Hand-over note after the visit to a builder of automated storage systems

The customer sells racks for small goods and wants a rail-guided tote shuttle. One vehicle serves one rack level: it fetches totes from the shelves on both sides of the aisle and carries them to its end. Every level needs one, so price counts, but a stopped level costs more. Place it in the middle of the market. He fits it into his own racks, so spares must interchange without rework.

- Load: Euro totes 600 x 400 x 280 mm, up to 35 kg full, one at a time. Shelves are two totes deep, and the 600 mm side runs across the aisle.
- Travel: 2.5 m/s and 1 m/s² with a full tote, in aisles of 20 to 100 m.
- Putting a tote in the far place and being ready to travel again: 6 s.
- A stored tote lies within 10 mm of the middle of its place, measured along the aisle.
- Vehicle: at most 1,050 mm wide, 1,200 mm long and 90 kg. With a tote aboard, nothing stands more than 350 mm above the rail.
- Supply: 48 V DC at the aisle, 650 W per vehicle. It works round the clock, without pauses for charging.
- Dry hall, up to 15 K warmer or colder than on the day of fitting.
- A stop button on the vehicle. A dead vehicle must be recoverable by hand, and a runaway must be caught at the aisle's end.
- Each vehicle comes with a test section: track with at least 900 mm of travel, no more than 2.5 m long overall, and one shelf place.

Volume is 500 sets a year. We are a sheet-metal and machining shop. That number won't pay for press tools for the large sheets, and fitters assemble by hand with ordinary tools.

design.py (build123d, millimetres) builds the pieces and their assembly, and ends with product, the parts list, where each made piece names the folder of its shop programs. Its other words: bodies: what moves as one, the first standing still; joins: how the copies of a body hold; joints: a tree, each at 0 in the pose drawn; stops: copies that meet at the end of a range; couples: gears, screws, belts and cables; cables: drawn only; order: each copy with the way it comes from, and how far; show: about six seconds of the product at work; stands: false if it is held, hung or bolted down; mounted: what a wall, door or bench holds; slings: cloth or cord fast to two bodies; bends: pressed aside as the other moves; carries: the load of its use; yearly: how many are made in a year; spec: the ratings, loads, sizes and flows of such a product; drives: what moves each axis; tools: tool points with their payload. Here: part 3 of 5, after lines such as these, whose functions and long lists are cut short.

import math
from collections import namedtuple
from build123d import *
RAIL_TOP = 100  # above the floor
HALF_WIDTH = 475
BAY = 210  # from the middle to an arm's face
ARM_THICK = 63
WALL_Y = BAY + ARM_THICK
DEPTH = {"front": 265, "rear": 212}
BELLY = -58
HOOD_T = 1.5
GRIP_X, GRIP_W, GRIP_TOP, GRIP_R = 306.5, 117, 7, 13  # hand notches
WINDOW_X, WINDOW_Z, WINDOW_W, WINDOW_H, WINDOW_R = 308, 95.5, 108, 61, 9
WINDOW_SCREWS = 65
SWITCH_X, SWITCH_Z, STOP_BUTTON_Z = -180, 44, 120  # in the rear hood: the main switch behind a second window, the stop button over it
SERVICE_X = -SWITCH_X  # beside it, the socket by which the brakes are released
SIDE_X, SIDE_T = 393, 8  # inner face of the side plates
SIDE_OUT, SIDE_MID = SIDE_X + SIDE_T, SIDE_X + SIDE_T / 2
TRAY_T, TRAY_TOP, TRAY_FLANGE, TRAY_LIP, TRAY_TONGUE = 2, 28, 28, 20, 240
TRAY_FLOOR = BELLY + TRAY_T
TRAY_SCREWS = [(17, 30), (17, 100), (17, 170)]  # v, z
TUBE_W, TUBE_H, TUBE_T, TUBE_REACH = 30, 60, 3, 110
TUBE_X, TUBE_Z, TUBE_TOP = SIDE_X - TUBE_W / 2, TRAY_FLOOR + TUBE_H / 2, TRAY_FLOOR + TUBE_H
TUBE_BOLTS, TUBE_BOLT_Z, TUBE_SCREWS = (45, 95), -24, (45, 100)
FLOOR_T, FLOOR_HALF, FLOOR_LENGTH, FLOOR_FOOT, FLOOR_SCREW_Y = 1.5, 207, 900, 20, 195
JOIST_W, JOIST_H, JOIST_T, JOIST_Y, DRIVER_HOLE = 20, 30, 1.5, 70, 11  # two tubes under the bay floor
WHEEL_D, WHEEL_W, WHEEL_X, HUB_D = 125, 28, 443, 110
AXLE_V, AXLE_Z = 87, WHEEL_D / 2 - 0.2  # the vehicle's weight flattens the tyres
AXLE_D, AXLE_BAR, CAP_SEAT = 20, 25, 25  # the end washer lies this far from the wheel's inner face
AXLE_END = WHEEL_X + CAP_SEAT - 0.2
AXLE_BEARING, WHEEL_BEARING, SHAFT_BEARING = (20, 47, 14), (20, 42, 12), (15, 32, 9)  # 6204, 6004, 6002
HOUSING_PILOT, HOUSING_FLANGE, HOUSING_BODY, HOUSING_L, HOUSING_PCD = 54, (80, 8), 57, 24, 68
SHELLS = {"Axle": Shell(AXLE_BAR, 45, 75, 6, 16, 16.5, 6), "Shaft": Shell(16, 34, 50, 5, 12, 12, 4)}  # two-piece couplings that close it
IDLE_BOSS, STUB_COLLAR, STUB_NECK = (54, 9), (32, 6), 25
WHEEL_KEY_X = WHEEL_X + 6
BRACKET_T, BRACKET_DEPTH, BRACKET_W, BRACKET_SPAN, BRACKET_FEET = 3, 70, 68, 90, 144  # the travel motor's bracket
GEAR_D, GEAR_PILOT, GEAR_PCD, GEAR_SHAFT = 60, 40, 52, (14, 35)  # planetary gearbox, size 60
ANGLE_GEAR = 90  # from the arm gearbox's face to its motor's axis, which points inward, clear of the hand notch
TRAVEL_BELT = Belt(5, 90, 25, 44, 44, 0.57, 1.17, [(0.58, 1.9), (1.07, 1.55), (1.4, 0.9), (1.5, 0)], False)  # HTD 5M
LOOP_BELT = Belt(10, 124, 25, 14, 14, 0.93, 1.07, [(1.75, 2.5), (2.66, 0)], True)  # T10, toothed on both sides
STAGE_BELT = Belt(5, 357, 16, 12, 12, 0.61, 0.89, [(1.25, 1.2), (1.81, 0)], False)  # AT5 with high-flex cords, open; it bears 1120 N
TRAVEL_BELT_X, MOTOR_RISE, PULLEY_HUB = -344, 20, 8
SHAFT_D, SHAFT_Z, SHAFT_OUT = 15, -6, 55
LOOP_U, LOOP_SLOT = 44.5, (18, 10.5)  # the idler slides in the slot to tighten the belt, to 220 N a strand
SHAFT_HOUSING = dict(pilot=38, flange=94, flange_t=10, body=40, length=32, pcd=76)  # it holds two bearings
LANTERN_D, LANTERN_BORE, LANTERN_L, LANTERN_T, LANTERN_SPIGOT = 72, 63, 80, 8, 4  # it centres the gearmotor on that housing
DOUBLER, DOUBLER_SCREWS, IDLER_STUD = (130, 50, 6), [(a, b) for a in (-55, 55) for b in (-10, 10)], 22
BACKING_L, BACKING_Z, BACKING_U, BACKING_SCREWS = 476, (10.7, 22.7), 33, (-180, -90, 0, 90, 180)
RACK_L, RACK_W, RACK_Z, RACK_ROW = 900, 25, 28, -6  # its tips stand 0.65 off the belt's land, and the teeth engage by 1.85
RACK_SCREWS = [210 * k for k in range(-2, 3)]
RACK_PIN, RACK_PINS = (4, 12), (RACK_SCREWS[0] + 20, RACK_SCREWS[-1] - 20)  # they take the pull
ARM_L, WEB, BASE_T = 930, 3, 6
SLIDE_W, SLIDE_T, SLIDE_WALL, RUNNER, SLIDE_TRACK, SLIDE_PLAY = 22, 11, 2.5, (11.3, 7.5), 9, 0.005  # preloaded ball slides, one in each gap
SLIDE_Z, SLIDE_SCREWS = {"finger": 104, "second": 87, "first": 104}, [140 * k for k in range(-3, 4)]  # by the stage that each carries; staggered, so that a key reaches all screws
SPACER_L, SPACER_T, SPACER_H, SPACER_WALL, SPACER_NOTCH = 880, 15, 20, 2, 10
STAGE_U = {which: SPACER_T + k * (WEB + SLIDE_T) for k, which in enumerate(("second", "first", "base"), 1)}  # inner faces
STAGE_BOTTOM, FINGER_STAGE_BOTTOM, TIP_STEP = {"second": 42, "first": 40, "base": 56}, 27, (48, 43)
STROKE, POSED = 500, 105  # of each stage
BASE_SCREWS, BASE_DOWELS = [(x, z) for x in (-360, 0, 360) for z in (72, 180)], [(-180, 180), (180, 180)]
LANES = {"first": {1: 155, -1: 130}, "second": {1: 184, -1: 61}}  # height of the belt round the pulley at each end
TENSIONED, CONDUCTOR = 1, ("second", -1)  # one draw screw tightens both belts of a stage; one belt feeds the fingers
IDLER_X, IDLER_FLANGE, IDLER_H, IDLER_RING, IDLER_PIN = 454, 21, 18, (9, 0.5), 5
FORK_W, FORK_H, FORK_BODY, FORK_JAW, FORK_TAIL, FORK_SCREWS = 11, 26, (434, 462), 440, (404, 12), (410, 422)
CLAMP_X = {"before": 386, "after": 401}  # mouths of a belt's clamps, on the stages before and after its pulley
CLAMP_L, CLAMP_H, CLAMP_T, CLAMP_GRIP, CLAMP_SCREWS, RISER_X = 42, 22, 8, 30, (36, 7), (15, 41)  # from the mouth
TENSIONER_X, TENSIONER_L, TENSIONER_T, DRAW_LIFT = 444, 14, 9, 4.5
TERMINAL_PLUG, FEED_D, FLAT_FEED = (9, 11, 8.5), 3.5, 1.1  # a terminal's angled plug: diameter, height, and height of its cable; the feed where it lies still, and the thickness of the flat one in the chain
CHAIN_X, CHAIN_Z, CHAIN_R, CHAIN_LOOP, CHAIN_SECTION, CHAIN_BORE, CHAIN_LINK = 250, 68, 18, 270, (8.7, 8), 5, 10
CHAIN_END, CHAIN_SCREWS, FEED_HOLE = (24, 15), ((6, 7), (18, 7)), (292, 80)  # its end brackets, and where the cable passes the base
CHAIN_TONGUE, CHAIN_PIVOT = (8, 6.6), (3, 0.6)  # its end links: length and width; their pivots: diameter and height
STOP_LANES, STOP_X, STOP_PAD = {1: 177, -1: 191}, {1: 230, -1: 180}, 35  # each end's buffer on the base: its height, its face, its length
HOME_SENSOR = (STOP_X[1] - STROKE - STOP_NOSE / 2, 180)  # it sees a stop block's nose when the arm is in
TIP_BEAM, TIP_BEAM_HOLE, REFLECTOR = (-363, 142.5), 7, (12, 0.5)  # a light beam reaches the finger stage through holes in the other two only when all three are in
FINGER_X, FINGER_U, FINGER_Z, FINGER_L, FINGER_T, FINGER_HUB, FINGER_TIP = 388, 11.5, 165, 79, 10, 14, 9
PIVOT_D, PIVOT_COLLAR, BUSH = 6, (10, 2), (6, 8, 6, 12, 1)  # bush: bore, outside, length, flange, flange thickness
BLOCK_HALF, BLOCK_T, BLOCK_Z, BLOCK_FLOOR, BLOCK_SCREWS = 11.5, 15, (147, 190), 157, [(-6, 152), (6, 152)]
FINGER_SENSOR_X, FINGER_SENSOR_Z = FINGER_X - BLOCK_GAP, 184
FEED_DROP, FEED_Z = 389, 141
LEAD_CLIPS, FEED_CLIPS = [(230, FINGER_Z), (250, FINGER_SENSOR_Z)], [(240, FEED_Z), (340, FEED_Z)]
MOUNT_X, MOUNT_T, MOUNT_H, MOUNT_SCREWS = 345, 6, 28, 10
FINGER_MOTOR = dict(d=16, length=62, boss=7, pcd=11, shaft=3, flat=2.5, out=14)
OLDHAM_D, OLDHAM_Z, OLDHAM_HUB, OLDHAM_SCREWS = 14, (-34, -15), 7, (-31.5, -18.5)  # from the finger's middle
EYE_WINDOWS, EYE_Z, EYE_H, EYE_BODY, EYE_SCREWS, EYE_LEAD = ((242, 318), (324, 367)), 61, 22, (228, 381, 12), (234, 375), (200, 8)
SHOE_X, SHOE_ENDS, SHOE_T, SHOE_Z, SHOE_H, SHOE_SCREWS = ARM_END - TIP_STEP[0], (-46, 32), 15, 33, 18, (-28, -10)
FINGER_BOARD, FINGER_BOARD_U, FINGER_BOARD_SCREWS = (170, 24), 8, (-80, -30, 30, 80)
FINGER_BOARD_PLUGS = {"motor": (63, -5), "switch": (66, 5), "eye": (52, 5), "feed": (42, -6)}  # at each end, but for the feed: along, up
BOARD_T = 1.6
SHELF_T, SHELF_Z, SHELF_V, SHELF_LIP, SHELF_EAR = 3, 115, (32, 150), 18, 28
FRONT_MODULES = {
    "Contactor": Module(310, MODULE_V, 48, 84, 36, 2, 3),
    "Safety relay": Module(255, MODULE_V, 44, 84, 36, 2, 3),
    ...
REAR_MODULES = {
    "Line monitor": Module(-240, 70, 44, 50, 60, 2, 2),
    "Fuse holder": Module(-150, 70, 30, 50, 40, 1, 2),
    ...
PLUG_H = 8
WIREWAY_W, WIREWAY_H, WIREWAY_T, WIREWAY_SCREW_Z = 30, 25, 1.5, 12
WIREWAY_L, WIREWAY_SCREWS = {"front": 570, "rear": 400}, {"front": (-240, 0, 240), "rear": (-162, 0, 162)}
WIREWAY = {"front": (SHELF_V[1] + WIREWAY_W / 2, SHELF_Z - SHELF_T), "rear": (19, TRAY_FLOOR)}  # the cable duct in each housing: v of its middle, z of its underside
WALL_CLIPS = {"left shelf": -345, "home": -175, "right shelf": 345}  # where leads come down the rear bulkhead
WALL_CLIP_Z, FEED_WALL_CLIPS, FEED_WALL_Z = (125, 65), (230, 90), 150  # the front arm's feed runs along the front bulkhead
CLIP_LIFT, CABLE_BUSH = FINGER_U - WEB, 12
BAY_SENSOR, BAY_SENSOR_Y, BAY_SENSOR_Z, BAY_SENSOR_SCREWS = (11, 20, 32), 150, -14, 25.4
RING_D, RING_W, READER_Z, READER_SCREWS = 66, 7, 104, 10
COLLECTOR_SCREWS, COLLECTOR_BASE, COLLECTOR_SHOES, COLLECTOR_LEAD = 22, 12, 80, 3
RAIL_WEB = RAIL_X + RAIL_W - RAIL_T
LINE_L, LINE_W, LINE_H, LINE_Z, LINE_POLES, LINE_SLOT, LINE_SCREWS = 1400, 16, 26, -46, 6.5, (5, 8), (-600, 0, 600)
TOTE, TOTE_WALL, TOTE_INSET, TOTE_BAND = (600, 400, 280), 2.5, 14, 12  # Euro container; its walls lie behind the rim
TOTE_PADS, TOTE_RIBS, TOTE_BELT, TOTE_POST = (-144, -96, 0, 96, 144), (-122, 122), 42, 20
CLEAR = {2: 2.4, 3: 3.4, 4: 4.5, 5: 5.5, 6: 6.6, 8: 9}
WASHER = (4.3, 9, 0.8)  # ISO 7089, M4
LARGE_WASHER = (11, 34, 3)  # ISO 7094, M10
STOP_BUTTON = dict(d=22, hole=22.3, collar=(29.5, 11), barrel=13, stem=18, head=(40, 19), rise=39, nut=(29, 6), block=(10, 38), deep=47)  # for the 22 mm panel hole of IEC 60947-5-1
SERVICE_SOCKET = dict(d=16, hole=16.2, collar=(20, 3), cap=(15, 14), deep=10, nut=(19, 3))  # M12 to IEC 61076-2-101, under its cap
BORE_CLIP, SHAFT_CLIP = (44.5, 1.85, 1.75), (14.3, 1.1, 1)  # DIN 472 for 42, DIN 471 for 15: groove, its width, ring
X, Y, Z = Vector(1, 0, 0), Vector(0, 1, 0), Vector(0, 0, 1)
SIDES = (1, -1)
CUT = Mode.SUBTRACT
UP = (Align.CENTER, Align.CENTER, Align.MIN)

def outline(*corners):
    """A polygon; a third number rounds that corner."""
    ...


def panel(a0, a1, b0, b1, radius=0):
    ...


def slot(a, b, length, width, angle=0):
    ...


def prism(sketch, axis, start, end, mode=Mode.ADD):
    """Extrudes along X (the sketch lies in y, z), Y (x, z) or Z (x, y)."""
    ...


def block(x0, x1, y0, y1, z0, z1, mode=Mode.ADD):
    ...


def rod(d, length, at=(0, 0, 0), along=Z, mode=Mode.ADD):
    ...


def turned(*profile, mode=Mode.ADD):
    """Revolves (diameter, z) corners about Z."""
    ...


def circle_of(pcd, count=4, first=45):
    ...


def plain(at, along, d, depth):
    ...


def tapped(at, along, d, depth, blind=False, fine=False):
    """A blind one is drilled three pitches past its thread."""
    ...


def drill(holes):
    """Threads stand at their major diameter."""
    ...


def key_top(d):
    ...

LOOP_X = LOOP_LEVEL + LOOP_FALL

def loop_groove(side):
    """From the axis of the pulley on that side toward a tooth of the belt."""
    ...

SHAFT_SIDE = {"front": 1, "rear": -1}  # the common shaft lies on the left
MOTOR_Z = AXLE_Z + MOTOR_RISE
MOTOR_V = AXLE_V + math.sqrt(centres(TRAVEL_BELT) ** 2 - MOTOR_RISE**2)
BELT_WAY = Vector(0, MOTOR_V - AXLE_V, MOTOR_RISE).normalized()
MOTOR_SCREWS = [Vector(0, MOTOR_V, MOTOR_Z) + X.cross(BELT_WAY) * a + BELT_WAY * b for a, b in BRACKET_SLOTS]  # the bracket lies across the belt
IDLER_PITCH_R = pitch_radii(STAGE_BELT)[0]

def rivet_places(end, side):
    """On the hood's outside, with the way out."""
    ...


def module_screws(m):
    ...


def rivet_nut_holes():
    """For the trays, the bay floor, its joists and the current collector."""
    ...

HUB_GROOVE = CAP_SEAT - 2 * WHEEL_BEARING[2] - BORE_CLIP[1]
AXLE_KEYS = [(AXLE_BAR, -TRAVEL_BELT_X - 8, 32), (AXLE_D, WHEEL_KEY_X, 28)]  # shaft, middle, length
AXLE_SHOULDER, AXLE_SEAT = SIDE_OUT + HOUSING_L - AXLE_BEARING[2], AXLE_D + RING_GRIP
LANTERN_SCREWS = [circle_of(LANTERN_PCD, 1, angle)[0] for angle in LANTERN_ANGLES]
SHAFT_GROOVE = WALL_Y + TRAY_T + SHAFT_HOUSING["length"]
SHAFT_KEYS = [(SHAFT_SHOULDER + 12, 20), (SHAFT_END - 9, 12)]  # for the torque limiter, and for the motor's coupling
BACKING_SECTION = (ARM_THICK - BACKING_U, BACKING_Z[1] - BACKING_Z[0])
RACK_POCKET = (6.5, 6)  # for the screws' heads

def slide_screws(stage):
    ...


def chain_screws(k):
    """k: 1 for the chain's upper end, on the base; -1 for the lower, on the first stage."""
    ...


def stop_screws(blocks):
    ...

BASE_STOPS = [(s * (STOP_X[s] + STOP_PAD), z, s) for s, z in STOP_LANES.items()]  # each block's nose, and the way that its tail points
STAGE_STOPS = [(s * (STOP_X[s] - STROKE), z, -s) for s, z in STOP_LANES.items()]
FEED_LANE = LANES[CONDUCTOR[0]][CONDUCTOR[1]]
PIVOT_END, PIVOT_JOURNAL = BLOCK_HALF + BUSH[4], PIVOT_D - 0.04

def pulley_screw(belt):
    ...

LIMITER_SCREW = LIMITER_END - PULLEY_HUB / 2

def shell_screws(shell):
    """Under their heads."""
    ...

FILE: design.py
def make_cable_chain(offset):  # its links in one
    """In the frame of the arm's base; offset: how far the first stage stands out."""
    (wide, high), (tongue, narrow), (pivot, proud), bend = CHAIN_SECTION, CHAIN_TONGUE, CHAIN_PIVOT, CHAIN_X - CHAIN_LOOP + offset / 2

    def band(thick):
        outer, inner = CHAIN_R + thick / 2, CHAIN_R - thick / 2
        with BuildSketch(mode=Mode.PRIVATE) as shape:
            with BuildLine():
                Polyline((bend, outer), (CHAIN_X, outer), (CHAIN_X, inner), (bend, inner))
                Polyline((bend, -outer), (CHAIN_X + offset, -outer), (CHAIN_X + offset, -inner), (bend, -inner))
                for r in (outer, inner):
                    ThreePointArc((bend, r), (bend - r, 0), (bend, -r))
            make_face()
        return Pos(0, CHAIN_Z) * shape.sketch

    with BuildPart() as part:
        prism(band(high), Y, -(SLIDE_T + wide) / 2, (wide - SLIDE_T) / 2)
        prism(band(CHAIN_BORE), Y, -(SLIDE_T + CHAIN_BORE) / 2, (CHAIN_BORE - SLIDE_T) / 2, CUT)
        for x, z in ((CHAIN_X, CHAIN_Z + CHAIN_R), (CHAIN_X + offset, CHAIN_Z - CHAIN_R)):
            block(x, x + tongue, -(SLIDE_T + narrow) / 2, (narrow - SLIDE_T) / 2, z - high / 2, z + high / 2)
            rod(pivot, narrow + 2 * proud, (x + tongue / 2, -(SLIDE_T + narrow) / 2 - proud, z), Y)
            rod(CHAIN_BORE, tongue, (x, -SLIDE_T / 2, z), X, CUT)
        with BuildSketch(Plane.XZ):  # gaps between the links
            for k, end in ((1, CHAIN_X), (-1, CHAIN_X + offset)):
                with Locations([(end - n * CHAIN_LINK, CHAIN_Z + k * (CHAIN_R - high / 2)) for n in range(1, int((end - bend) / CHAIN_LINK))]):
                    Rectangle(2, 2)
        extrude(amount=SLIDE_T, mode=CUT)
    return part.part


CHAIN_THREADS = [tapped((a, 0, b), Y, 3, SLIDE_T - 2) for a, b in CHAIN_SCREWS]


def make_chain_bracket():
    """Lies on y = 0; the chain's end link snaps in between its cheeks at x = 0, about z = 0."""
    (length, high), (tongue, narrow), low = CHAIN_END, CHAIN_TONGUE, -CHAIN_SECTION[1] / 2
    with BuildPart() as part:
        block(0, length, 0, (SLIDE_T + CHAIN_SECTION[0]) / 2, low, low + high)
        rod(CHAIN_BORE, length, (0, SLIDE_T / 2, 0), X, CUT)
        block(0, tongue + 0.2, (SLIDE_T - narrow) / 2 - 0.05, (SLIDE_T + narrow) / 2 + 0.05, low, 0.1 - low, CUT)
        rod(CHAIN_PIVOT[0] + 0.1, SLIDE_T, (tongue / 2, 0, 0), Y, CUT)
        drill(CHAIN_THREADS)
    return part.part

def make_finger_coupling():  # hubs and disc in one
    """In the finger shaft's frame, with both set screws toward +x."""
    (start, end), hub = OLDHAM_Z, OLDHAM_HUB
    with BuildPart() as part:
        turned((FINGER_MOTOR["shaft"], start), (OLDHAM_D, start), (OLDHAM_D, start + hub), (OLDHAM_D - 1, start + hub), (OLDHAM_D - 1, end - hub), (OLDHAM_D, end - hub), (OLDHAM_D, end),
               (PIVOT_D, end), (PIVOT_D, end - hub), (FINGER_MOTOR["shaft"], end - hub))
        drill([plain((0, 0, z), X, 3, OLDHAM_D) for z in OLDHAM_SCREWS])
    return part.part


def make_finger_motor():
    """Its face lies on z = 0, the shaft points to +z."""
    m = FINGER_MOTOR
    with BuildPart() as part:
        turned((0, -m["length"]), (m["d"] - 1, -m["length"]), (m["d"] - 1, 9 - m["length"]), (m["d"], 9 - m["length"]), (m["d"], -26), (m["d"] - 1, -26), (m["d"] - 1, -25), (m["d"], -25),
               (m["d"], 0), (m["boss"] - 0.02, 0), (m["boss"] - 0.02, 2), (m["shaft"] + 0.1, 2), (m["shaft"] + 0.1, -6), (0, -6))
        drill([plain((0, s * m["pcd"] / 2, 0), -Z, 2, 5) for s in SIDES])
    return part.part


def make_finger_motor_shaft():
    m = FINGER_MOTOR
    with BuildPart() as part:
        rod(m["shaft"], m["out"] + 6, (0, 0, -6))
        block(m["flat"] - m["shaft"] / 2, m["shaft"], -m["shaft"], m["shaft"], m["out"] - 7, m["out"], CUT)
    return part.part


def make_barrel_sensor(d, length):
    """Looks toward -z from z = 0."""
    with BuildPart() as part:
        turned((0, 0), (0.8 * d, 0), (0.8 * d, 1), (d, 1), (d, 0.8 * length), (0.8 * d, 0.8 * length), (0.8 * d, length), (0, length))
    return part.part


def make_edge_sensor():
    """Fills the two windows in a finger stage; the longer one lies toward -x."""
    start, end, thick = EYE_BODY
    with BuildPart() as part:
        prism(panel(start, end, -EYE_H / 2 - 2, EYE_H / 2 + 2, 3), Y, WEB, WEB + thick)
        for a, b in EYE_WINDOWS:
            prism(panel(a + 3, b - 3, 3 - EYE_H / 2, EYE_H / 2 - 3, 3), Y, 0.6, WEB)
        drill([plain((x, WEB, 0), Y, 3, 8) for x in EYE_SCREWS])
    return part.part


def make_bay_sensor():
    thick, width, high = BAY_SENSOR
    with BuildPart() as part:
        prism(panel(-width / 2, width / 2, -high / 2, high / 2, 2), X, 0, thick)
        rod(8, 1, (thick / 2, 0, high / 2))
        drill([plain((0, 0, s * BAY_SENSOR_SCREWS / 2), X, 3.2, thick) for s in SIDES])
    return part.part


def make_encoder_reader():
    reach, under = WHEEL_X - SIDE_OUT - 2, AXLE_Z + RING_D / 2 + 0.5 - READER_Z
    with BuildPart() as part:
        prism(panel(-16, 16, under, -under, 2), X, 0, reach)
        drill([plain((0, s * READER_SCREWS, 0), X, 4, 10) for s in SIDES])
    return part.part


def module_plugs(m):
    pitch = m.width / m.columns, m.length / (m.rows + 0.6)
    return [((c - (m.columns - 1) / 2) * pitch[0], ((m.rows - 1) / 2 - r) * pitch[1]) for r in range(m.rows) for c in range(m.columns)]


def make_module(m, fins=0):
    """A cased unit on a mounting plate, with its keyed plugs on top."""
    with BuildPart() as part:
        prism(panel(-m.width / 2, m.width / 2, -m.length / 2 - 10, m.length / 2 + 10, 3), Z, 0, 3)
        prism(panel(-m.width / 2, m.width / 2, -m.length / 2, m.length / 2, 3), Z, 3, m.height)
        for k in range(fins):
            for s in SIDES:
                block(s * (m.width / 2 - 5), s * m.width, -m.length, m.length, 5 + 5 * k, 7.5 + 5 * k, CUT)
        for x, y in module_plugs(m):
            prism(outline((x - 7, y - 6), (x + 7, y - 6), (x + 7, y + 6), (x - 4, y + 6), (x - 7, y + 3)), Z, m.height, m.height + PLUG_H)
        drill([plain((x - m.x, v - m.v, 0), Z, CLEAR[4], 3) for x, v in module_screws(m)])
    return part.part


def make_main_switch():
    """Its lockable knob faces +y."""
    m, level = REAR_MODULES["Main switch"], SWITCH_Z - TRAY_FLOOR
    with BuildPart() as part:
        add(make_module(m))
        rod(48, 8, (0, m.length / 2, level), Y)
        prism(slot(0, level, 44, 10, 90), Y, m.length / 2 + 8, m.length / 2 + 24)
        rod(7, 10, (-5, m.length / 2 + 16, level - 12), X, CUT)  # for a padlock
    return part.part


def make_stop_button_body():
    """Its collar seats on z = 0."""
    b, (collar, high) = STOP_BUTTON, STOP_BUTTON["collar"]
    with BuildPart() as part:
        turned((0, -b["barrel"]), (b["d"], -b["barrel"]), (b["d"], 0), (collar, 0), (collar, high, 1.2), (b["stem"] + 0.3, high), (b["stem"] + 0.3, high - 6), (0, high - 6))
    return part.part


def make_stop_button_head():
    b, (d, high) = STOP_BUTTON, STOP_BUTTON["head"]
    with BuildPart() as part:
        turned((0, b["collar"][1] - 6), (b["stem"], b["collar"][1] - 6), (b["stem"], b["rise"] - high), (d, b["rise"] - high, 1.5), (d, b["rise"], high / 2), (0, b["rise"]))
    return part.part


def make_stop_button_contacts():
    b, half, (wide, length) = STOP_BUTTON, STOP_BUTTON["collar"][0] / 2, STOP_BUTTON["block"]
    with BuildPart() as part:
        prism(panel(-half, half, -half, half, 2), Z, -b["barrel"], -b["barrel"] - 6)
        for s in SIDES:
            block(s * 0.15, s * (wide - 0.15), -length / 2, length / 2, -b["barrel"] - 6, -b["deep"])
    return part.part


def make_service_socket():  # with its cap in one
    """Its collar seats on z = 0."""
    b, (collar, high), (cap, rise) = SERVICE_SOCKET, SERVICE_SOCKET["collar"], SERVICE_SOCKET["cap"]
    with BuildPart() as part:
        turned((0, -b["deep"]), (b["d"], -b["deep"]), (b["d"], 0), (collar, 0), (collar, high), (cap, high), (cap, high + rise, 1.5), (0, high + rise))
    return part.part


def make_reflector():
    with BuildPart() as part:
        Box(REFLECTOR[0], *REFLECTOR, align=UP)
    return part.part


SHOE_FACE = RAIL_WEB - LINE_W + LINE_SLOT[1] - SIDE_X


def make_collector():
    """Stands on x = 0; two sprung arms for each pole."""
    with BuildPart() as part:
        block(0, COLLECTOR_BASE, -52, 52, -11, 11)
        for k in SIDES:
            for s in SIDES:
                arm = outline((COLLECTOR_BASE, s * 34), (COLLECTOR_BASE, s * 48), (SHOE_FACE - 16, s * (COLLECTOR_SHOES + 6)), (SHOE_FACE - 16, s * (COLLECTOR_SHOES - 8)))
                prism(arm, Z, k * LINE_POLES - 3.5, k * LINE_POLES + 3.5)
        drill([plain((0, s * COLLECTOR_SCREWS, 0), X, CLEAR[5], COLLECTOR_BASE) for s in SIDES] + [plain((0, 0, COLLECTOR_LEAD), X, CABLE_BUSH + 3, 2)])
    return part.part


def make_collector_shoe():
    with BuildPart() as part:
        prism(outline((-16, -28), (-4, -28), (0, -22), (0, 22), (-4, 28), (-16, 28)), Z, -2, 2)
    return part.part


def make_conductor_line():
    """Lies on x = 0, open toward +x."""
    width, deep = LINE_SLOT
    with BuildPart() as part:
        block(0, LINE_W, -LINE_L / 2, LINE_L / 2, -LINE_H / 2, LINE_H / 2)
        for s in SIDES:
            block(LINE_W - deep - 2, LINE_W, -LINE_L / 2, LINE_L / 2, s * LINE_POLES - width / 2, s * LINE_POLES + width / 2, CUT)
        drill([plain((0, y, 0), X, 4, 10) for y in LINE_SCREWS])
    return part.part


def make_conductor_bar():
    with BuildPart() as part:
        block(0, 2, -LINE_L / 2, LINE_L / 2, -LINE_SLOT[0] / 2, LINE_SLOT[0] / 2)
    return part.part


def make_tote():
    (length, width, high), wall, inset = TOTE, TOTE_WALL, TOTE_INSET
    a, b, belt = length / 2, width / 2, high - TOTE_BELT
    with BuildPart() as part:
        prism(panel(inset - a, a - inset, inset - b, b - inset, 6), Z, 0, high)
        for z in (TOTE_BAND, belt, high - wall):  # base band, belt and rim
            prism(panel(-a, a, -b, b, 8), Z, z, z + wall)
        for s in SIDES:
            for x in TOTE_RIBS:
                block(x - wall / 2, x + wall / 2, s * (b - inset), s * b, TOTE_BAND, high)
            for k in SIDES:  # hollow corner posts
                block(k * (a - inset - TOTE_POST), k * (a - inset), s * (b - inset - 6), s * b, TOTE_BAND, high)
                block(k * (a - inset - TOTE_POST + wall), k * (a - inset - wall), s * (b - inset), s * (b - wall), TOTE_BAND + wall, high - wall, CUT)
            for x in TOTE_PADS:  # seats for dividers
                block(x - 8, x + 8, s * (b - inset), s * (b - 6), belt, high)
                rod(4, 6, (x, s * (b - 6), high - TOTE_BELT / 2), Y * -s, CUT)
            for y in (-b + 75, -b + 140, b - 140, b - 75):
                block(s * (a - inset), s * a, y - wall / 2, y + wall / 2, TOTE_BAND, high)
        prism(panel(inset + wall - a, a - inset - wall, inset + wall - b, b - inset - wall, 4), Z, wall, high, CUT)
        for x in TOTE_PADS[::2]:  # dividers
            block(x - 1, x + 1, inset - b, b - inset, wall, high - 8)
    return part.part


# ======== Where every copy sits, on which body, and when it goes in
# Screws in metal go in with a medium thread locker.

LIFT = Pos(0, 0, RAIL_TOP)
FACING = {"front": Rot(0, 0, 180), "rear": Rot(0, 0, 0)}
HOUSING = {end: LIFT * turn * Pos(0, WALL_Y, 0) for end, turn in FACING.items()}
RIGHTWARD = {"front": -1, "rear": 1}
PLACES, BODIES, SCREWS = {}, {"track": []}, {}
JOINS, GROUPS, JOINTS, COUPLES, STOPS, DRIVES, CABLES, SLINGS, BENDS = [], [], [], [], [], [], [], [], []


def frame(at=(0, 0, 0), z=Z, x=None):
    return Location(Plane(Vector(at), x_dir=x or (Y if abs(z.X) > 0.5 else X), z_dir=z))


def numbers(vector):
    return [round(n, 4) for n in vector]


class Bench:
    """Places copies in one frame and on one body, and lists the steps that put them there."""

    def __init__(self, base, body, steps):
        self.base, self.body, self.steps = base, body, steps

    def on(self, place=Location(), body=None):
        return Bench(self.base * place, body or self.body, self.steps)

    def group(self, name):
        aside = Bench(self.base, self.body, [])
        aside.name = name
        return aside

    def point(self, *at):
        return (self.base * Pos(*at)).position

    def way(self, way):
        return self.point(way) - self.point(0, 0, 0)

    def place(self, piece, place=Location(), body=None):
        PLACES.setdefault(piece, []).append(self.base * place)
        BODIES.setdefault(body or self.body, []).append(f"{piece}-{len(PLACES[piece])}")
        return f"{piece}-{len(PLACES[piece])}"

    def step(self, names, way=None, travel=60):
        """way: where it comes from, several moves, or a word for what is made in place."""
        how = {} if way is None else {"in_place": way} if isinstance(way, str) else {"path": [numbers(self.way(w)) for w in way]} if isinstance(way, list) else {"from": numbers(self.way(way)), "travel": travel}
        self.steps.append({"put": names, **how})

    def fit(self, piece, place=Location(), way=None, travel=60, join=None, body=None):
        name = self.place(piece, place, body)
        self.step([name], way, travel)
        if join:
            JOINS.append([name, *join])
        return name

    def bring(self, group, way=None, travel=300):
        GROUPS.append({"group": group.name, "steps": group.steps})
        self.step(["@" + group.name], way, travel)

    def screws(self, kind, d, length, points, way, travel=0):
        SCREWS[f"{kind} screw M{d}x{length}"] = kind, d, length
        self.step([self.place(f"{kind} screw M{d}x{length}", frame(at, way)) for at in points], way, travel or length + 3)

    def bearing(self, piece, place, way, inner, outer, travel=60):
        """inner, outer: the body of each ring, and the seat that it is pressed on or in."""
        rings = [self.place(f"{piece} {ring} ring", place, seat[0]) for ring, seat in (("inner", inner), ("outer", outer))]
        self.step(rings, way, travel)
        JOINS.extend([ring, seat[1], "press"] for ring, seat in zip(rings, (inner, outer)) if seat[1])
        return rings

    def joint(self, name, kind, on, at, axis, span=None, moves=None, **more):
        JOINTS.append({"name": name, "type": kind, "on": on, "moves": moves or name, "at": numbers(self.point(at)), "axis": numbers(axis), **({"range": span} if span else {}), **more})


def route(d, corners, body):
    """Points and directions of a cable along corners, each rounded to more than three diameters."""
    ways = [(b - a).normalized() for a, b in zip(corners, corners[1:])]
    points = [(corners[0], ways[0])]
    for corner, before, after in zip(corners[1:], ways, ways[1:]):
        reach = 3.2 * d * math.tan(math.radians(before.get_angle(after)) / 2)
        points += [(corner - before * reach, before), (corner + after * reach, after)] * (reach > 0.05)
    return [[body, numbers(at), numbers(way)] for at, way in (*points, (corners[-1], ways[-1]))]


def lead(d, corners, body="chassis", finish="black rubber"):
    CABLES.append({"d": d, "finish": finish, "through": route(d, corners, body)})


def side_name(end, s):
    return "right" if s == RIGHTWARD[end] else "left"


# ---- Arms

def finger_drive(stage, end, s):
    """The finger lies level; at -90 it stands upright, where its switch sees it."""
    name, out, back, pointing = f"{end} {side_name(end, s)} finger", X * s, Z, -Y
    pivot = Vector(s * FINGER_X, FINGER_U, FINGER_Z)
    unit, motor = stage.group(name + " drive"), stage.group(name + " motor")
    shaft = unit.on(frame(pivot, out, back), name)
    holder = unit.fit("Finger block", Pos(s * FINGER_X, 0, 0))
    for k in SIDES:
        unit.fit("Finger bush", frame(pivot + X * k * BLOCK_HALF, X * k), X * k, 15, (holder, "press"))
    finger = unit.fit("Finger", frame(pivot, out, pointing.cross(out)), Y, body=name)
    shaft.fit("Finger shaft", way=-Z, travel=30)
    unit.fit("Finger pin", frame(pivot - back * 6, back), back, 20, (finger, "press"), name)
    shaft.fit("Finger coupling", way=-Z, travel=20)
    shaft.screws("Set", 3, 4, [(PIVOT_JOURNAL / 2 + 4, 0, OLDHAM_SCREWS[1])], X)
    face = Vector(s * MOUNT_X, FINGER_U, FINGER_Z)
    motor.fit("Finger motor mount", Pos(face + out * MOUNT_T / 2))
    parts = [motor.place("Finger gearmotor", frame(face, out, Y)), motor.place("Finger gearmotor shaft", frame(face, out, back), name)]
    motor.step(parts, -out, 30)
    motor.screws("Cap", 2, 10, [face + out * MOUNT_T + Z * k * FINGER_MOTOR["pcd"] / 2 for k in SIDES], out)
    unit.bring(motor, -out, 30)
    shaft.screws("Set", 3, 6, [(FINGER_MOTOR["flat"] - FINGER_MOTOR["shaft"] / 2 + 6, 0, OLDHAM_SCREWS[0])], X)
    unit.fit("Finger switch", frame((s * FINGER_SENSOR_X, FINGER_U, FINGER_SENSOR_Z), -out), -out, 30)
    unit.fit("Sensor nut M5", frame((s * (FINGER_X - BLOCK_HALF), FINGER_U, FINGER_SENSOR_Z), -out), -out, 25)
    stage.bring(unit, Y, 120)
    stage.screws("Sunk", 3, 10, [(s * FINGER_X + a, 0, z) for a, z in BLOCK_SCREWS] + [(face.X + s * MOUNT_T / 2, 0, FINGER_Z + k * MOUNT_SCREWS) for k in SIDES], -Y)
    stage.joint(name, "hinge", stage.body, pivot, stage.way(X), [-90, 0])
    DRIVES.append({"joint": name, "by": parts, "rated": 0.3, "peak": 0.45, "speed": 240})


def finger_lead(stage, s, d, plug, *corners):
    x, z = FINGER_BOARD_PLUGS[plug]
    start = [(x, FINGER_BOARD_U + BOARD_T + 1, FINGER_Z + z), (x, FINGER_BOARD_U + BOARD_T + 3 + 3.2 * d, FINGER_Z + z)]
    bend = (x + 28, start[1][1], FEED_Z) if plug == "feed" else (95, *start[1][1:])
    lead(d, [stage.point(s * a, u, h) for a, u, h in (*start, bend, *corners)], stage.body)


def equip_finger_stage(stage, end):
    plate = stage.fit("Finger stage")
    for x in FINGER_BOARD_SCREWS:
        stage.fit("Board standoff", frame((x, 0, FINGER_Z), Y), -Y, 12, (plate, "press"))
    stage.fit("Finger board", frame((0, FINGER_BOARD_U, FINGER_Z), Y, -X), Y)
    stage.screws("Button", 3, 6, [(x, FINGER_BOARD_U + BOARD_T, FINGER_Z) for x in FINGER_BOARD_SCREWS], Y)
    for s in SIDES:
        finger_drive(stage, end, s)
        stage.fit("Load edge sensor", frame((0, 0, EYE_Z), Z * s, X * s), Y)
        stage.fit("Tip shoe", frame((s * SHOE_X, 0, SHOE_Z), Z * s, X * s), Y)
        stage.screws("Sunk", 3, 10, [(s * x, 0, EYE_Z) for x in EYE_SCREWS] + [(s * (SHOE_X + a), 0, SHOE_Z) for a in SHOE_SCREWS], -Y)
        finger_lead(stage, s, 2.4, "motor", (150, FINGER_U, FINGER_Z), (MOUNT_X - FINGER_MOTOR["length"], FINGER_U, FINGER_Z))
        finger_lead(stage, s, 2, "switch", (150, FINGER_U, FINGER_SENSOR_Z), (FINGER_SENSOR_X - 25, FINGER_U, FINGER_SENSOR_Z))
        finger_lead(stage, s, 2, "eye", (140, EYE_LEAD[1], 150), (*EYE_LEAD, 150), (*EYE_LEAD, EYE_Z), (EYE_BODY[0], EYE_LEAD[1], EYE_Z))
        for x, z in LEAD_CLIPS + FEED_CLIPS * (s == -CONDUCTOR[1]):
            stage.fit("Lead clip", Pos(s * x, WEB, z), Y, 20, (plate, "glue"))
    terminal = WEB + SPACER_T - TERMINAL_PLUG[2]
    finger_lead(stage, -CONDUCTOR[1], FEED_D, "feed", (130, FINGER_U, FEED_Z), (FEED_DROP, FINGER_U, FEED_Z), (FEED_DROP, terminal, FEED_LANE), (CLAMP_X["after"], terminal, FEED_LANE))
    stage.fit("Reflector", frame((TIP_BEAM[0], WEB, TIP_BEAM[1]), Y), Y, 20, (plate, "glue"))
    stage.fit("Slide spacer", Pos(0, WEB, SLIDE_Z["finger"]), Y)


def equip_middle_stage(stage, end, which, slide):
    """slide: the joint that carries it. Its pulleys roll on the strands that are fast to the stage before."""
    plate, pulleys = stage.fit(which.capitalize() + " stage"), {}
    for s, z in LANES[which].items():
        name, centre = f"{end} {which} stage {side_name(end, s)} pulley", Vector(s * IDLER_X, WEB / 2, z)
        unit = stage.group(name)
        fork = unit.fit("Pulley fork", frame(centre, Z * s, X * s))
        unit.fit("Stage pulley", frame(centre, Z * s, X * s), X * s, 30, body=name)
        unit.fit("Pulley pin", Pos(centre - Z * FORK_H / 2), Z, 30, (fork, "press"))
        stage.bring(unit, Y, 40)
        stage.step([stage.place("Washer M4", frame((s * x, 0, z), -Y)) for x in FORK_SCREWS], -Y, 10)
        stage.screws("Button", 4, 8, [(s * x, -WASHER[2], z) for x in FORK_SCREWS], -Y)
        stage.joint(name, "hinge", stage.body, centre, Z)
        COUPLES.append({"follows": name, "drive": slide, "ratio": RIGHTWARD[end] * 360 / (STAGE_BELT.n1 * STAGE_BELT.pitch), "cable": True})
        pulleys[s] = name
    return plate, pulleys


def fit_slide(stage, parent, which, back, screw):
    """Screws a whole slide to the back of a stage; its other member waits for the stage before."""
    level = SLIDE_Z[which]
    if which == "first":
        members = [stage.place("Slide rail", Pos(0, back, level)), parent.place("Slide runner", Pos(0, -SLIDE_T, level))]
    else:
        members = [stage.place("Slide runner", frame((0, back + SLIDE_T, level), -Z)), parent.place("Slide rail", frame((0, 0, level), -Z))]
    stage.step(members, Y)
    stage.screws("Sunk", 3, screw, [(x, 0, z) for x, z in slide_screws(which)], -Y)


def fit_clamps(stage, which, side, thick=WEB, riser=0):
    """For the belts round the pulleys of that stage: on the inner face of the stage before it, or on the back of the stage after it. Returns them by pulley."""
    face, way = (0, -Y) if side == "before" else (thick, Y)
    clamps = {}
    for s, z in LANES[which].items():
        seat = stage.on(frame((-s * CLAMP_X[side], face, z), X.cross(way) * -s, X * -s))
        piece, screws = "Belt terminal" if (which, s) == CONDUCTOR else "Belt clamp", CLAMP_SCREWS[0]
        if (side, s) == ("before", TENSIONED):
            screws = TENSIONER_X - CLAMP_X[side]
            seat.fit("Tension block", Pos(screws, 0, 0), Y, 20)
        else:
            if riser:
                seat.fit("Clamp riser", way=Y, travel=20)
            clamps[s] = seat.fit(piece, Pos(0, riser, 0), Y, 20)
        seat.screws("Sunk", 3, 25 if riser else 10 if thick == WEB else 12, [(screws, -thick, k * CLAMP_SCREWS[1]) for k in SIDES], -Y)
        if (side, s) == ("before", TENSIONED):
            seat.screws("Cap", 4, 30, [(screws + TENSIONER_L / 2, DRAW_LIFT, 0)], X)
            seat.fit("Nut M4", frame((screws - TENSIONER_L / 2, DRAW_LIFT, 0), -X, Y), -X, 20)
            clamps[s] = seat.fit(piece, way=-X, travel=12)
    return clamps


def thread_belts(end, which, parent, middle, child, pulleys, *clamps):
    """Each runs from a clamp on the stage before, round a pulley, to the stage after; the stages are run out to close the clamps."""
    for s, z in LANES[which].items():
        kind = ("Leading" if s == RIGHTWARD[end] else "Trailing") + (" conductor belt" if (which, s) == CONDUCTOR else " stage belt")
        centre, r = Vector(s * IDLER_X, WEB / 2, z), IDLER_PITCH_R
        belt = middle.fit(kind, frame(centre, Z * s, X * s), "threaded")
        SLINGS.append([belt, parent.body, child.body])
        BENDS.append([belt, *BODIES[pulleys[s]]])
        JOINS.extend([belt, side[s], "clamp"] for side in clamps)
        ends = [Vector(-s * CLAMP_X[side] - k * RIGHTWARD[end] * POSED, centre.Y + k * r, z) for k, side in ((1, "before"), (-1, "after"))]
        cords = [(parent.body, ends[0], X * s), (middle.body, centre + Y * r, X * s), (pulleys[s], centre + X * s * r, -Y), (middle.body, centre - Y * r, X * -s), (child.body, ends[1], X * -s)]
        CABLES.append({"d": 0.5, "finish": "black rubber", "through": [[body, numbers(middle.point(at)), numbers(middle.way(way))] for body, at, way in cords]})


def chain_feed(base, first, offset):
    """The flat cable from the plug at the chain's upper end, round its bend of 16 thicknesses, to the terminal on the first stage."""
    bend, u, low, end = CHAIN_X - CHAIN_LOOP + offset / 2, SLIDE_T / 2, CHAIN_Z - CHAIN_R, CHAIN_X + CHAIN_END[0]
    points = [*[(base.body, (x, -u, CHAIN_Z + CHAIN_R), -X) for x in (end, bend)], (first.body, (bend - CHAIN_R, -u, CHAIN_Z), -Z)]
    corners = [base.point(bend, -u, low), *[first.point(x, WEB + u, z) for x, z in ((end + 15, low), (CLAMP_X["before"] - 25, FEED_LANE), (CLAMP_X["before"], FEED_LANE))]]
    CABLES.append({"d": FLAT_FEED, "finish": "grey rubber", "through": [[body, numbers(base.point(at)), numbers(base.way(way))] for body, at, way in points] + route(FEED_D, corners, first.body)})


def telescopic_arm(end):
    """Each stage is fitted out on the bench, and they are stacked from the finger stage outward. Returns the group and its rack."""
    right = RIGHTWARD[end]
    arm = Bench(LIFT * FACING[end] * Pos(0, BAY, 0), "chassis", []).group(end + " arm")
    base = arm.on(Pos(0, STAGE_U["base"], 0))
    first, second = [arm.on(Pos(right * k * POSED, STAGE_U[which], 0), f"{end} {which} stage") for k, which in ((1, "first"), (2, "second"))]
    third = arm.on(Pos(right * 3 * POSED, 0, 0), f"{end} finger stage")
    slides = ["reach" if end == "front" else first.body, second.body, third.body]

    unit = third.group(third.body)
    equip_finger_stage(unit, end)
    fit_slide(unit, second, "finger", WEB + SPACER_T, 25)
    on_third = fit_clamps(unit, "second", "after", riser=SPACER_T)
    arm.bring(unit)

    unit = second.group(second.body)
    _, second_pulleys = equip_middle_stage(unit, end, "second", slides[1])
    fit_slide(unit, first, "second", WEB, 8)
    on_second = fit_clamps(unit, "first", "after")
    arm.bring(unit, Y, 60)
    second.screws("Sunk", 3, 6, [(x, WEB, z) for x, z in slide_screws("finger")], Y)

    unit = first.group(first.body)
    plate, first_pulleys = equip_middle_stage(unit, end, "first", slides[0])
    fit_slide(unit, base, "first", WEB, 6)
    on_first = fit_clamps(unit, "second", "before")
    rack = unit.fit("Rack", Pos(0, WEB / 2, RACK_Z), -Z)
    unit.screws("Cap", 3, 12, [(x, WEB / 2 + RACK_ROW, RACK_Z + RACK_POCKET[1]) for x in RACK_SCREWS], -Z)
    for x in RACK_PINS:
        unit.fit("Rack pin", Pos(x, WEB / 2 + RACK_ROW, STAGE_BOTTOM["first"] - RACK_PIN[1] / 2), -Z, 20, (plate, "press"))
    stops = [unit.fit("Stop block", frame((x, WEB, z), Y, X * s), Y, 20) for x, z, s in STAGE_STOPS]
    unit.screws("Sunk", 4, 10, [(x, 0, z) for x, z in stop_screws(STAGE_STOPS)], -Y)
    lower = unit.fit("Chain bracket", Pos(CHAIN_X, WEB, CHAIN_Z - CHAIN_R), Y, 20)
    unit.screws("Sunk", 3, 10, [(x, 0, z) for x, z in chain_screws(-1)], -Y)
    arm.bring(unit, Y, 60)
    first.screws("Sunk", 3, 6, [(x, WEB, z) for x, z in slide_screws("second")], Y)
    thread_belts(end, "second", first, second, third, second_pulleys, on_first, on_third)

    unit = base.group(end + " arm base")
    plate = unit.fit("Arm base")
    on_base = fit_clamps(unit, "first", "before", BASE_T)
    unit.fit("Cable bush", frame((FEED_HOLE[0], 0, FEED_HOLE[1]), -Y), -Y, 12, (plate, "press"))
    upper = unit.fit("Chain bracket", frame((CHAIN_X, 0, CHAIN_Z + CHAIN_R), -Z), -Y, 20)
    unit.screws("Sunk", 3, 12, [(x, BASE_T, z) for x, z in chain_screws(1)], Y)
    seats = [frame((x, 0, z), -Y, X * s) for x, z, s in BASE_STOPS]
    backs = [unit.fit("Stop block", seat, -Y, 20) for seat in seats]
    unit.screws("Sunk", 4, 10, [(x, BASE_T, z) for x, z in stop_screws(BASE_STOPS)], Y)
    buffers = [unit.fit("Stage buffer", seat, -Y, 20, (back, "glue")) for seat, back in zip(seats, backs)]
    arm.bring(unit, Y, 60)
    base.screws("Sunk", 3, 12, [(x, BASE_T, z) for x, z in slide_screws("first")], Y)
    thread_belts(end, "first", base, first, second, first_pulleys, on_base, on_second)
    chain = base.fit(end.capitalize() + " cable chain", way=-X, travel=ARM_L)
    SLINGS.append([chain, base.body, first.body])
    JOINS.extend([chain, bracket, "snap"] for bracket in (upper, lower))

    for name, on, stage, level in zip(slides, (base, first, second), (first, second, third), reversed(SLIDE_Z.values())):
        stage.joint(name, "slide", on.body, (0, 0, level), X, [-STROKE - POSED, STROKE - POSED], stage.body)
    STOPS.extend({"joint": slides[0], "at": s * right * STROKE - POSED, "between": [stop, buffer]} for s, stop, buffer in zip(STOP_LANES, stops, buffers))
    COUPLES.extend({"follows": follower, "drive": driver, "ratio": 1, "cable": True} for driver, follower in zip(slides, slides[1:]))  # by the stage belts
    chain_feed(base, first, right * POSED)
    return arm, rack


# ---- Chassis

def tray_group(housing, end):
    """With its half of the common shaft. Returns the group, that half and its pulley."""
    unit, centre = housing.group(end + " tray"), Vector(SHAFT_SIDE[end] * LOOP_X, 0, SHAFT_Z)
    sheet = unit.fit(end.capitalize() + " tray")
    if end == "rear":
        unit.fit("Short cable duct", Pos(0, *WIREWAY[end]), Z, 60)
        unit.screws("Button", 4, 8, [(x, WIREWAY[end][0], TRAY_FLOOR + WIREWAY_T) for x in WIREWAY_SCREWS[end]], Z)
        unit.step([unit.place("Nut M4", frame((x, WIREWAY[end][0], BELLY), -Z)) for x in WIREWAY_SCREWS[end]], -Z, 10)
    clips = [Pos(x, TRAY_T, FEED_WALL_Z) for x in FEED_WALL_CLIPS] if end == "front" else [frame((x, TRAY_T, z), -X, Z) for x in WALL_CLIPS.values() for z in WALL_CLIP_Z]
    for place in clips:
        unit.fit("Lead clip", place, Y, 20, (sheet, "glue"))
    clinch_nuts(unit, sheet, REAR_MODULES if end == "rear" else {}, BELLY)
    unit.fit("Idler doubler", Pos(-centre.X, TRAY_T, SHAFT_Z), Y, 20)
    unit.screws("Button", 5, 8, [(a - centre.X, 0, SHAFT_Z + b) for a, b in DOUBLER_SCREWS], -Y)
    cup = unit.fit("Shaft bearing housing", frame(centre + Y * TRAY_T, Y), Y)
    unit.screws("Button", 5, 10, [centre + Vector(a, 0, b) for a, b in circle_of(SHAFT_HOUSING["pcd"], first=0)], -Y)
    along = unit.on(frame(centre - Y * WALL_Y, Y, Z), "common shaft")
    half = along.group(end + " half shaft")
    shaft = half.fit("Half shaft")
    half.fit("Key 5x20", Pos(0, 0, SHAFT_KEYS[0][0]), X, 10, (shaft, "press"))
    pulley = unit.place("Loop pulley", frame(centre + Y * (LOOP_U - ARM_THICK), -Y, loop_groove(SHAFT_SIDE[end])), along.body)
    half.step([half.place("Torque limiter", frame(Z * (BAY + LOOP_U), -Z, X)), pulley], Z, 130)
    half.screws("Set", 4, 6, [(key_top(SHAFT_D) + 6, 0, BAY + LOOP_U - LIMITER_SCREW)], X)
    along.bring(half, -Z, 80)
    near, rings = WALL_Y + TRAY_T, ((along.body, shaft), ("chassis", cup))
    along.bearing("Shaft bearing", Pos(0, 0, near), Z, *rings)
    along.fit("Shaft sleeve", Pos(0, 0, near + SHAFT_BEARING[2]), Z)
    along.bearing("Shaft bearing", Pos(0, 0, SHAFT_GROOVE - SHAFT_BEARING[2]), Z, *rings)
    along.fit("Shaft circlip", Pos(0, 0, SHAFT_GROOVE), Z, 40, (shaft, "snap"))
    if end == "front":
        along.fit("Key 5x12", Pos(0, 0, SHAFT_KEYS[1][0]), X, 10, (shaft, "press"))
    return unit, shaft, pulley


def clinch_nuts(bench, sheet, modules, underside):
    for x, v in (place for m in modules.values() for place in module_screws(m)):
        bench.fit("Clinch nut M4", frame((x, v, underside), -Z), -Z, 10, (sheet, "press"))


def close_split(bench, name, halves):
    """The two shells clamp both halves of a shaft, which lies on z."""
    shell, sides = SHELLS[name], [bench.on(frame(x=X * s)) for s in SIDES]
    for side in sides:
        piece = side.fit(name + " coupling shell", way=X, travel=30)
        JOINS.extend([piece, half, "clamp"] for half in halves)
    for side in sides:
        side.screws("Cap", shell.screw, shell.screw_length, shell_screws(shell), X)


def gearmotor(bench, name, seat, mount, key, body, motor=Location()):
    """seat: the frame of the mount's foot, with x up; mount: its piece, the way of its x, its depth and the wall under the gearbox; motor: where that sits on the gearbox. Returns the group, its motor and its output."""
    (piece, way, depth, wall), unit = mount, bench.on(seat).group(name.lower() + " gearmotor")
    unit.fit(piece, frame(x=way))
    face = Pos(0, 0, depth)
    parts = [unit.place(name + " gearbox", face), unit.place(name + " motor", face * motor), unit.place(name + " gearbox shaft", face * frame(x=key), body)]
    unit.step(parts, Z)
    unit.screws("Button", 5, 12 if wall == BRACKET_T else 16, [(a, b, depth - wall) for a, b in circle_of(GEAR_PCD)], -Z)
    return unit, parts[1:]


def wheel_group(bench, kind, name):
    unit = bench.group(name)
    centre = unit.fit(kind + " hub")
    unit.fit(kind + " tyre", way="poured", join=(centre, "overmould"))  # injected round the primed hub in its mould
    return unit, centre


def end_screw(bench, at, way):
    bench.fit("End washer", frame(at, way), way, 20)
    bench.screws("Button", 8, 16, [Vector(at) + way * 2], way)


def fit_modules(bench, modules, level):
    """Returns each unit's plugs."""
    for name, m in modules.items():
        bench.fit(name, Pos(m.x, m.v, level), Z, 300)
        bench.screws("Button", 4, 8, [(x, v, level + 3) for x, v in module_screws(m)], Z)
    return {name: [bench.point(m.x + x, m.v + y, level + m.height + PLUG_H) for x, y in module_plugs(m)] for name, m in modules.items()}

def hood_group(housing, end):
    unit, depth = housing.group(end + " hood"), DEPTH[end]
    sheet = unit.fit(end.capitalize() + " hood")
    for s in SIDES:
        unit.fit(f"{end.capitalize()} {side_name(end, s)} cheek", Pos(s * HALF_WIDTH, 0, 0), X * s)
        for at, way in rivet_places(end, s):
            unit.fit("Blind rivet", frame(at, way), way, 12)
        unit.fit("Grip trim", Pos(s * GRIP_X, depth, 0), -Z, 90, (sheet, "clamp"))
    if end == "front":
        unit.fit("Window trim", Pos(WINDOW_X, depth, WINDOW_Z), Y, 20)
        unit.step([unit.place(piece, Pos(WINDOW_X, depth - HOOD_T, WINDOW_Z)) for piece in ("Data link", "Data link cap", "Data link lamp")], -Y)
        unit.screws("Button", 4, 10, [(WINDOW_X + s * WINDOW_SCREWS, depth, WINDOW_Z) for s in SIDES], Y)
    else:
        unit.fit("Window trim", Pos(SWITCH_X, depth, SWITCH_Z), Y, 20)
        button = unit.on(frame((SWITCH_X, depth, STOP_BUTTON_Z), Y))
        button.step([button.place("Stop button body"), button.place("Stop button head")], Z, 20)
        button.fit("Stop button nut", Pos(0, 0, -HOOD_T - STOP_BUTTON["nut"][1]), -Z, 20)
        button.fit("Stop button contacts", way=-Z, travel=20)
        service = unit.on(frame((SERVICE_X, depth, STOP_BUTTON_Z), Y))
        service.fit("Service socket", way=Z, travel=20)
        service.fit("Service socket nut", Pos(0, 0, -HOOD_T - SERVICE_SOCKET["nut"][1]), -Z, 20)
    return unit


shop = Bench(LIFT, "track", [])
vehicle = shop.on(body="chassis").group("vehicle")
housing = {end: Bench(place, "chassis", vehicle.steps) for end, place in HOUSING.items()}
front, rear = housing["front"], housing["rear"]

# Frame, with the common shaft between its bulkheads
trays = {end: tray_group(bench, end) for end, bench in housing.items()}
vehicle.bring(trays["front"][0])
bay_sensors, tubes = [(s, k, Vector(s * (TUBE_X + k * TUBE_W / 2), s * k * BAY_SENSOR_Y, BAY_SENSOR_Z)) for s in SIDES for k in SIDES], {}
for s in SIDES:
    unit = vehicle.group(side_name("rear", s) + " bay tube")
    tube = unit.on(frame((s * TUBE_X, 0, TUBE_Z), Z, X * s))
    tubes[s] = tube.fit("Bay tube")
    for hole in rivet_nut_holes():
        if s < 0 or hole.along != -X:
            tube.fit("Rivet nut", frame(hole.at, -hole.along), -hole.along, 15)
    for out, at in [(X * s * k, at) for side, k, at in bay_sensors if side == s]:
        unit.fit("Bay sensor", frame(at, Z, out), out)
        unit.screws("Cap", 3, 14, [at + out * BAY_SENSOR[0] + Z * n * BAY_SENSOR_SCREWS / 2 for n in SIDES], out)
    if s < 0:
        tube.fit("Cable bush", frame((TUBE_W / 2, 0, LINE_Z + COLLECTOR_LEAD - TUBE_Z), X), X, 12, (tubes[s], "press"))
    vehicle.bring(unit, X * s, 80)
vehicle.bring(trays["rear"][0], Y)
loop_belts, half_shafts, loop_pulleys = {}, [tray[1] for tray in trays.values()], {end: tray[2] for end, tray in trays.items()}
for end, bench in housing.items():
    bench.screws("Button", 5, 12, [(s * TUBE_X, v, BELLY) for s in SIDES for v in TUBE_SCREWS], -Z)
    for s in SIDES:
        bench.fit(end.capitalize() + " side plate", Pos(s * SIDE_MID - SIDE_T / 2, 0, 0), X * s)
        bench.screws("Button", 6, 10, [(s * (SIDE_X - TRAY_T), v, z) for v, z in TRAY_SCREWS], X * -s)
        bench.screws("Cap", 8, 12, [(s * (SIDE_X - TUBE_T), v, TUBE_BOLT_Z) for v in TUBE_BOLTS], X * -s)
    bench.fit("Belt backing", Pos(0, -BACKING_SECTION[0] / 2, sum(BACKING_Z) / 2), -Y)
    bench.screws("Button", 5, 16, [(x, TRAY_T, sum(BACKING_Z) / 2) for x in BACKING_SCREWS], Y)

# Arm gearmotor: 0.8 N m x 16 x 0.88 on a pitch radius of 22.3 mm. A full tote asks 380 N, and 510 N while it speeds up at 1 m/s2.
# Each arm's torque limiter lets go at 9 N m, 404 N on the rack, and parts it from the motor and the other arm; it catches again only
# in step. A tip that is stopped dead at full speed then puts 640 N on the first stage's belt and 480 N on the second's.
LANTERN_V = TRAY_T + SHAFT_HOUSING["flange_t"]
coupling = front.fit("Motor coupling", frame((LOOP_X, 0, SHAFT_Z), Y, Z), Y, join=(half_shafts[0], "clamp"), body="common shaft")
unit, reach_parts = gearmotor(front, "Arm", frame((LOOP_X, LANTERN_V, SHAFT_Z), Y, Z), ("Motor lantern", Y, LANTERN_L, LANTERN_T), X, "common shaft", frame(Z * ANGLE_GEAR, -Y))
front.bring(unit, Y)
JOINS.append([coupling, reach_parts[1], "clamp"])
front.screws("Cap", 5, 16, [(LOOP_X + a, LANTERN_V + LANTERN_T, SHAFT_Z + b) for a, b in LANTERN_SCREWS], Y)
DRIVES.append({"joint": "reach", "by": reach_parts, "rated": 505, "peak": 800, "speed": 437, "brake": True})

# The belt loops under the arms
for end, bench in housing.items():
    shaft_x, loop_v = SHAFT_SIDE[end] * LOOP_X, LOOP_U - ARM_THICK
    idler, place = end + " loop idler", frame((-shaft_x, loop_v, SHAFT_Z), -Y, loop_groove(-SHAFT_SIDE[end]))
    idler_parts = [bench.place("Loop idler", place, idler), bench.place("Loop idler stud", place)]
    bench.step(idler_parts, -Y)
    bench.fit("Washer M10", frame((-shaft_x, TRAY_T + DOUBLER[2], SHAFT_Z), Y), Y, 20)
    bench.fit("Nut M10", frame((-shaft_x, TRAY_T + DOUBLER[2] + LARGE_WASHER[2], SHAFT_Z), Y), Y, 20)
    loop_belts[end] = bench.fit("Loop belt", frame((0, loop_v, SHAFT_Z), -Y), "threaded")  # through the split in the shaft
    bench.joint(idler, "hinge", "chassis", (-shaft_x, loop_v, SHAFT_Z), Y)
    COUPLES.append({"follows": idler, "drive": "common shaft", "ratio": 1, "between": [idler_parts[0], loop_pulleys[end]], "belt": loop_belts[end]})
close_split(vehicle.on(frame((-LOOP_X, 0, SHAFT_Z), Y, Z), "common shaft"), "Shaft", half_shafts)  # slackened again to centre both arms
vehicle.joint("common shaft", "hinge", "chassis", (-LOOP_X, 0, SHAFT_Z), Y)

collector = vehicle.on(frame((-SIDE_X, 0, LINE_Z), Z, -X))
collector.step([collector.place("Current collector")] + [collector.place("Collector shoe", Pos(SHOE_FACE, s * COLLECTOR_SHOES, k * LINE_POLES)) for s in SIDES for k in SIDES], X)
collector.screws("Button", 5, 25, [(COLLECTOR_BASE, s * COLLECTOR_SCREWS, 0) for s in SIDES], X)
for k in SIDES:
    vehicle.fit("Floor joist", Pos(0, k * JOIST_Y, TUBE_TOP + JOIST_H / 2), Z)
    vehicle.screws("Button", 5, 12, [(s * TUBE_X, k * JOIST_Y, TUBE_TOP + JOIST_T) for s in SIDES], Z, JOIST_H + 15)
bay_floor = vehicle.fit("Bay floor", way=Z, travel=300)
vehicle.screws("Button", 5, 12, [(s * TUBE_X, k * FLOOR_SCREW_Y, TUBE_TOP + FLOOR_T) for s in SIDES for k in SIDES], Z, JOIST_H + 15)

# The arms
racks, HOME_FACE = {}, -BASE_T
for end, bench in housing.items():
    arm_group, racks[end] = telescopic_arm(end)
    bench.bring(arm_group, Z)
    for x, z in BASE_DOWELS:
        bench.fit("Base dowel", frame((x, -BASE_T, z), Y), Y, 20, (f"Arm base-{len(racks)}", "press"))
    bench.screws("Button", 5, 8, [(x, TRAY_T, z) for x, z in BASE_SCREWS], Y)
    bench.fit("Home switch", frame((HOME_SENSOR[0], HOME_FACE, HOME_SENSOR[1]), Y), Y)
    bench.fit("Sensor nut M8", frame((HOME_SENSOR[0], TRAY_T, HOME_SENSOR[1]), Y), Y, 30)
    bench.fit("Tip sensor", frame((TIP_BEAM[0], HOME_FACE, TIP_BEAM[1]), Y), Y)
    bench.fit("Sensor nut M12", frame((TIP_BEAM[0], TRAY_T, TIP_BEAM[1]), Y), Y, 35)
LOOP_TURN = 360 / (LOOP_BELT.n1 * LOOP_BELT.pitch)  # degrees of the shaft for a millimetre of the first stage
COUPLES.append({"follows": "common shaft", "drive": "reach", "ratio": LOOP_TURN, "between": [loop_pulleys["front"], racks["front"]], "belt": loop_belts["front"]})
COUPLES.append({"follows": "rear first stage", "drive": "common shaft", "ratio": 1 / LOOP_TURN, "between": [racks["rear"], loop_pulleys["rear"]], "belt": loop_belts["rear"]})

# Drive axle and front wheels
WHEEL_TURN = -360 / (math.pi * WHEEL_D)  # degrees for a millimetre of travel
axle, cups = front.on(frame((0, AXLE_V, AXLE_Z), X, BELT_WAY), "drive axle"), {}
for s in SIDES:
    cups[s] = front.fit("Axle bearing housing", frame((s * SIDE_OUT, AXLE_V, AXLE_Z), X * s), X * s)
    front.screws("Cap", 5, 16, [(s * (SIDE_OUT + HOUSING_FLANGE[1]), AXLE_V + a, AXLE_Z + b) for a, b in circle_of(HOUSING_PCD)], X * s)
axle_pulley, half_axles = axle.fit("Axle pulley", Pos(0, 0, TRAVEL_BELT_X), X, 250), []
for s in SIDES:
    side = axle.on(frame(z=Z * s, x=X))
    unit = side.group(f"{side_name('front', s)} half axle")
    half_axles.append(unit.fit("Half axle"))
    if s * TRAVEL_BELT_X > 0:
        unit.fit("Key 8x32", Pos(0, 0, AXLE_KEYS[0][1]), X, 10, (half_axles[-1], "press"))
    side.bring(unit, Z, AXLE_END)
    side.bearing("Axle bearing", Pos(0, 0, AXLE_SHOULDER), Z, ("drive axle", half_axles[-1]), ("chassis", cups[s]), 80)
    side.fit("Axle shim", Pos(0, 0, SIDE_OUT + HOUSING_L), Z)
    side.fit("Key 6x28", Pos(0, 0, WHEEL_KEY_X), X, 10, (half_axles[-1], "press"))
    side.bring(wheel_group(side.on(Pos(0, 0, WHEEL_X)), "Drive", f"front {side_name('front', s)} wheel")[0], Z, 80)
    end_screw(side, Z * (WHEEL_X + CAP_SEAT), Z)
axle.screws("Set", 4, 5, [(key_top(AXLE_BAR) + 5, 0, TRAVEL_BELT_X + pulley_screw(TRAVEL_BELT))], X)
front.joint("drive axle", "hinge", "chassis", (0, AXLE_V, AXLE_Z), X)
COUPLES.append({"follows": "drive axle", "drive": "travel", "ratio": WHEEL_TURN, "friction": True, "between": ["Drive tyre-2", "Running rail-1"]})

# Travel gearmotor: 1.27 N m x 8 x 0.93 on a wheel radius of 62.5 mm. The loaded vehicle asks 122 N at 1 m/s2; the current limit keeps the wheels from slipping.
# Its belt pulls on the gearbox with 540 N at the peak, 21 mm from the face.
travel_seat = frame((-SIDE_X, MOTOR_V, MOTOR_Z), X, X.cross(BELT_WAY))
unit, travel_parts = gearmotor(front, "Travel", travel_seat, ("Motor bracket", X, BRACKET_DEPTH, BRACKET_T), -Y, "travel motor")
output = unit.on(frame(Z * (SIDE_X + TRAVEL_BELT_X), Z, -Y), "travel motor")
motor_pulley = output.fit("Motor pulley", way=-Z, travel=40)
output.screws("Set", 4, 6, [(key_top(GEAR_SHAFT[0]) + 6, 0, 0)], X)
front.bring(unit, Y)
front.screws("Button", 5, 10, [at + X * (BRACKET_T - SIDE_X) for at in MOTOR_SCREWS], X)
travel_belt = axle.fit("Travel belt", Pos(0, 0, TRAVEL_BELT_X), "threaded", body="chassis")  # through the split in the axle
close_split(front.on(frame((0, AXLE_V, AXLE_Z), X, Z), "drive axle"), "Axle", half_axles)
front.joint("travel motor", "hinge", "chassis", (TRAVEL_BELT_X, MOTOR_V, MOTOR_Z), X)
COUPLES.append({"follows": "travel motor", "drive": "drive axle", "ratio": TRAVEL_BELT.n1 / TRAVEL_BELT.n2, "between": [motor_pulley, axle_pulley], "belt": travel_belt})
DRIVES.append({"joint": "travel", "by": travel_parts, "rated": 150, "peak": 300, "speed": 2500, "brake": True})

# Rear wheels
for k, s in enumerate(SIDES, 1):
    name, side = f"rear {side_name('rear', s)} wheel", rear.on(frame((0, AXLE_V, AXLE_Z), X * s))
    stub = side.fit("Stub axle", Pos(0, 0, SIDE_OUT), Z)
    end_screw(side, Z * SIDE_X, -Z)
    unit, centre = wheel_group(side.on(Pos(0, 0, WHEEL_X), name), "Idle", name)
    for n in (1, 2):
        JOINS.append([unit.bearing("Wheel bearing", Pos(0, 0, CAP_SEAT - n * WHEEL_BEARING[2]), -Z, ("chassis", None), (name, centre))[0], stub, "press"])
    unit.fit("Hub circlip", Pos(0, 0, HUB_GROOVE + BORE_CLIP[1] - BORE_CLIP[2]), -Z, 30, (centre, "snap"))
    if s > 0:
        unit.fit("Encoder ring", Pos(0, 0, -IDLE_BOSS[1]), -Z, 30, (centre, "glue"))
    side.bring(unit, Z, 80)
    end_screw(side, Z * (WHEEL_X + CAP_SEAT), Z)
    rear.joint(name, "hinge", "chassis", (s * (WHEEL_X + WHEEL_W / 2), AXLE_V, AXLE_Z), X)
    COUPLES.append({"follows": name, "drive": "travel", "ratio": WHEEL_TURN, "friction": True, "between": [f"Idle tyre-{k}", f"Running rail-{k}"]})
rear.fit("Encoder reader", Pos(SIDE_OUT, AXLE_V, READER_Z), Z, 120)
rear.screws("Button", 4, 16, [(SIDE_X, AXLE_V + s * READER_SCREWS, READER_Z) for s in SIDES], -X)

# The plate for the electronics, over the axle
unit = front.group("electronics plate")
plate = unit.fit("Electronics plate")
clinch_nuts(unit, plate, FRONT_MODULES, SHELF_Z - SHELF_T)
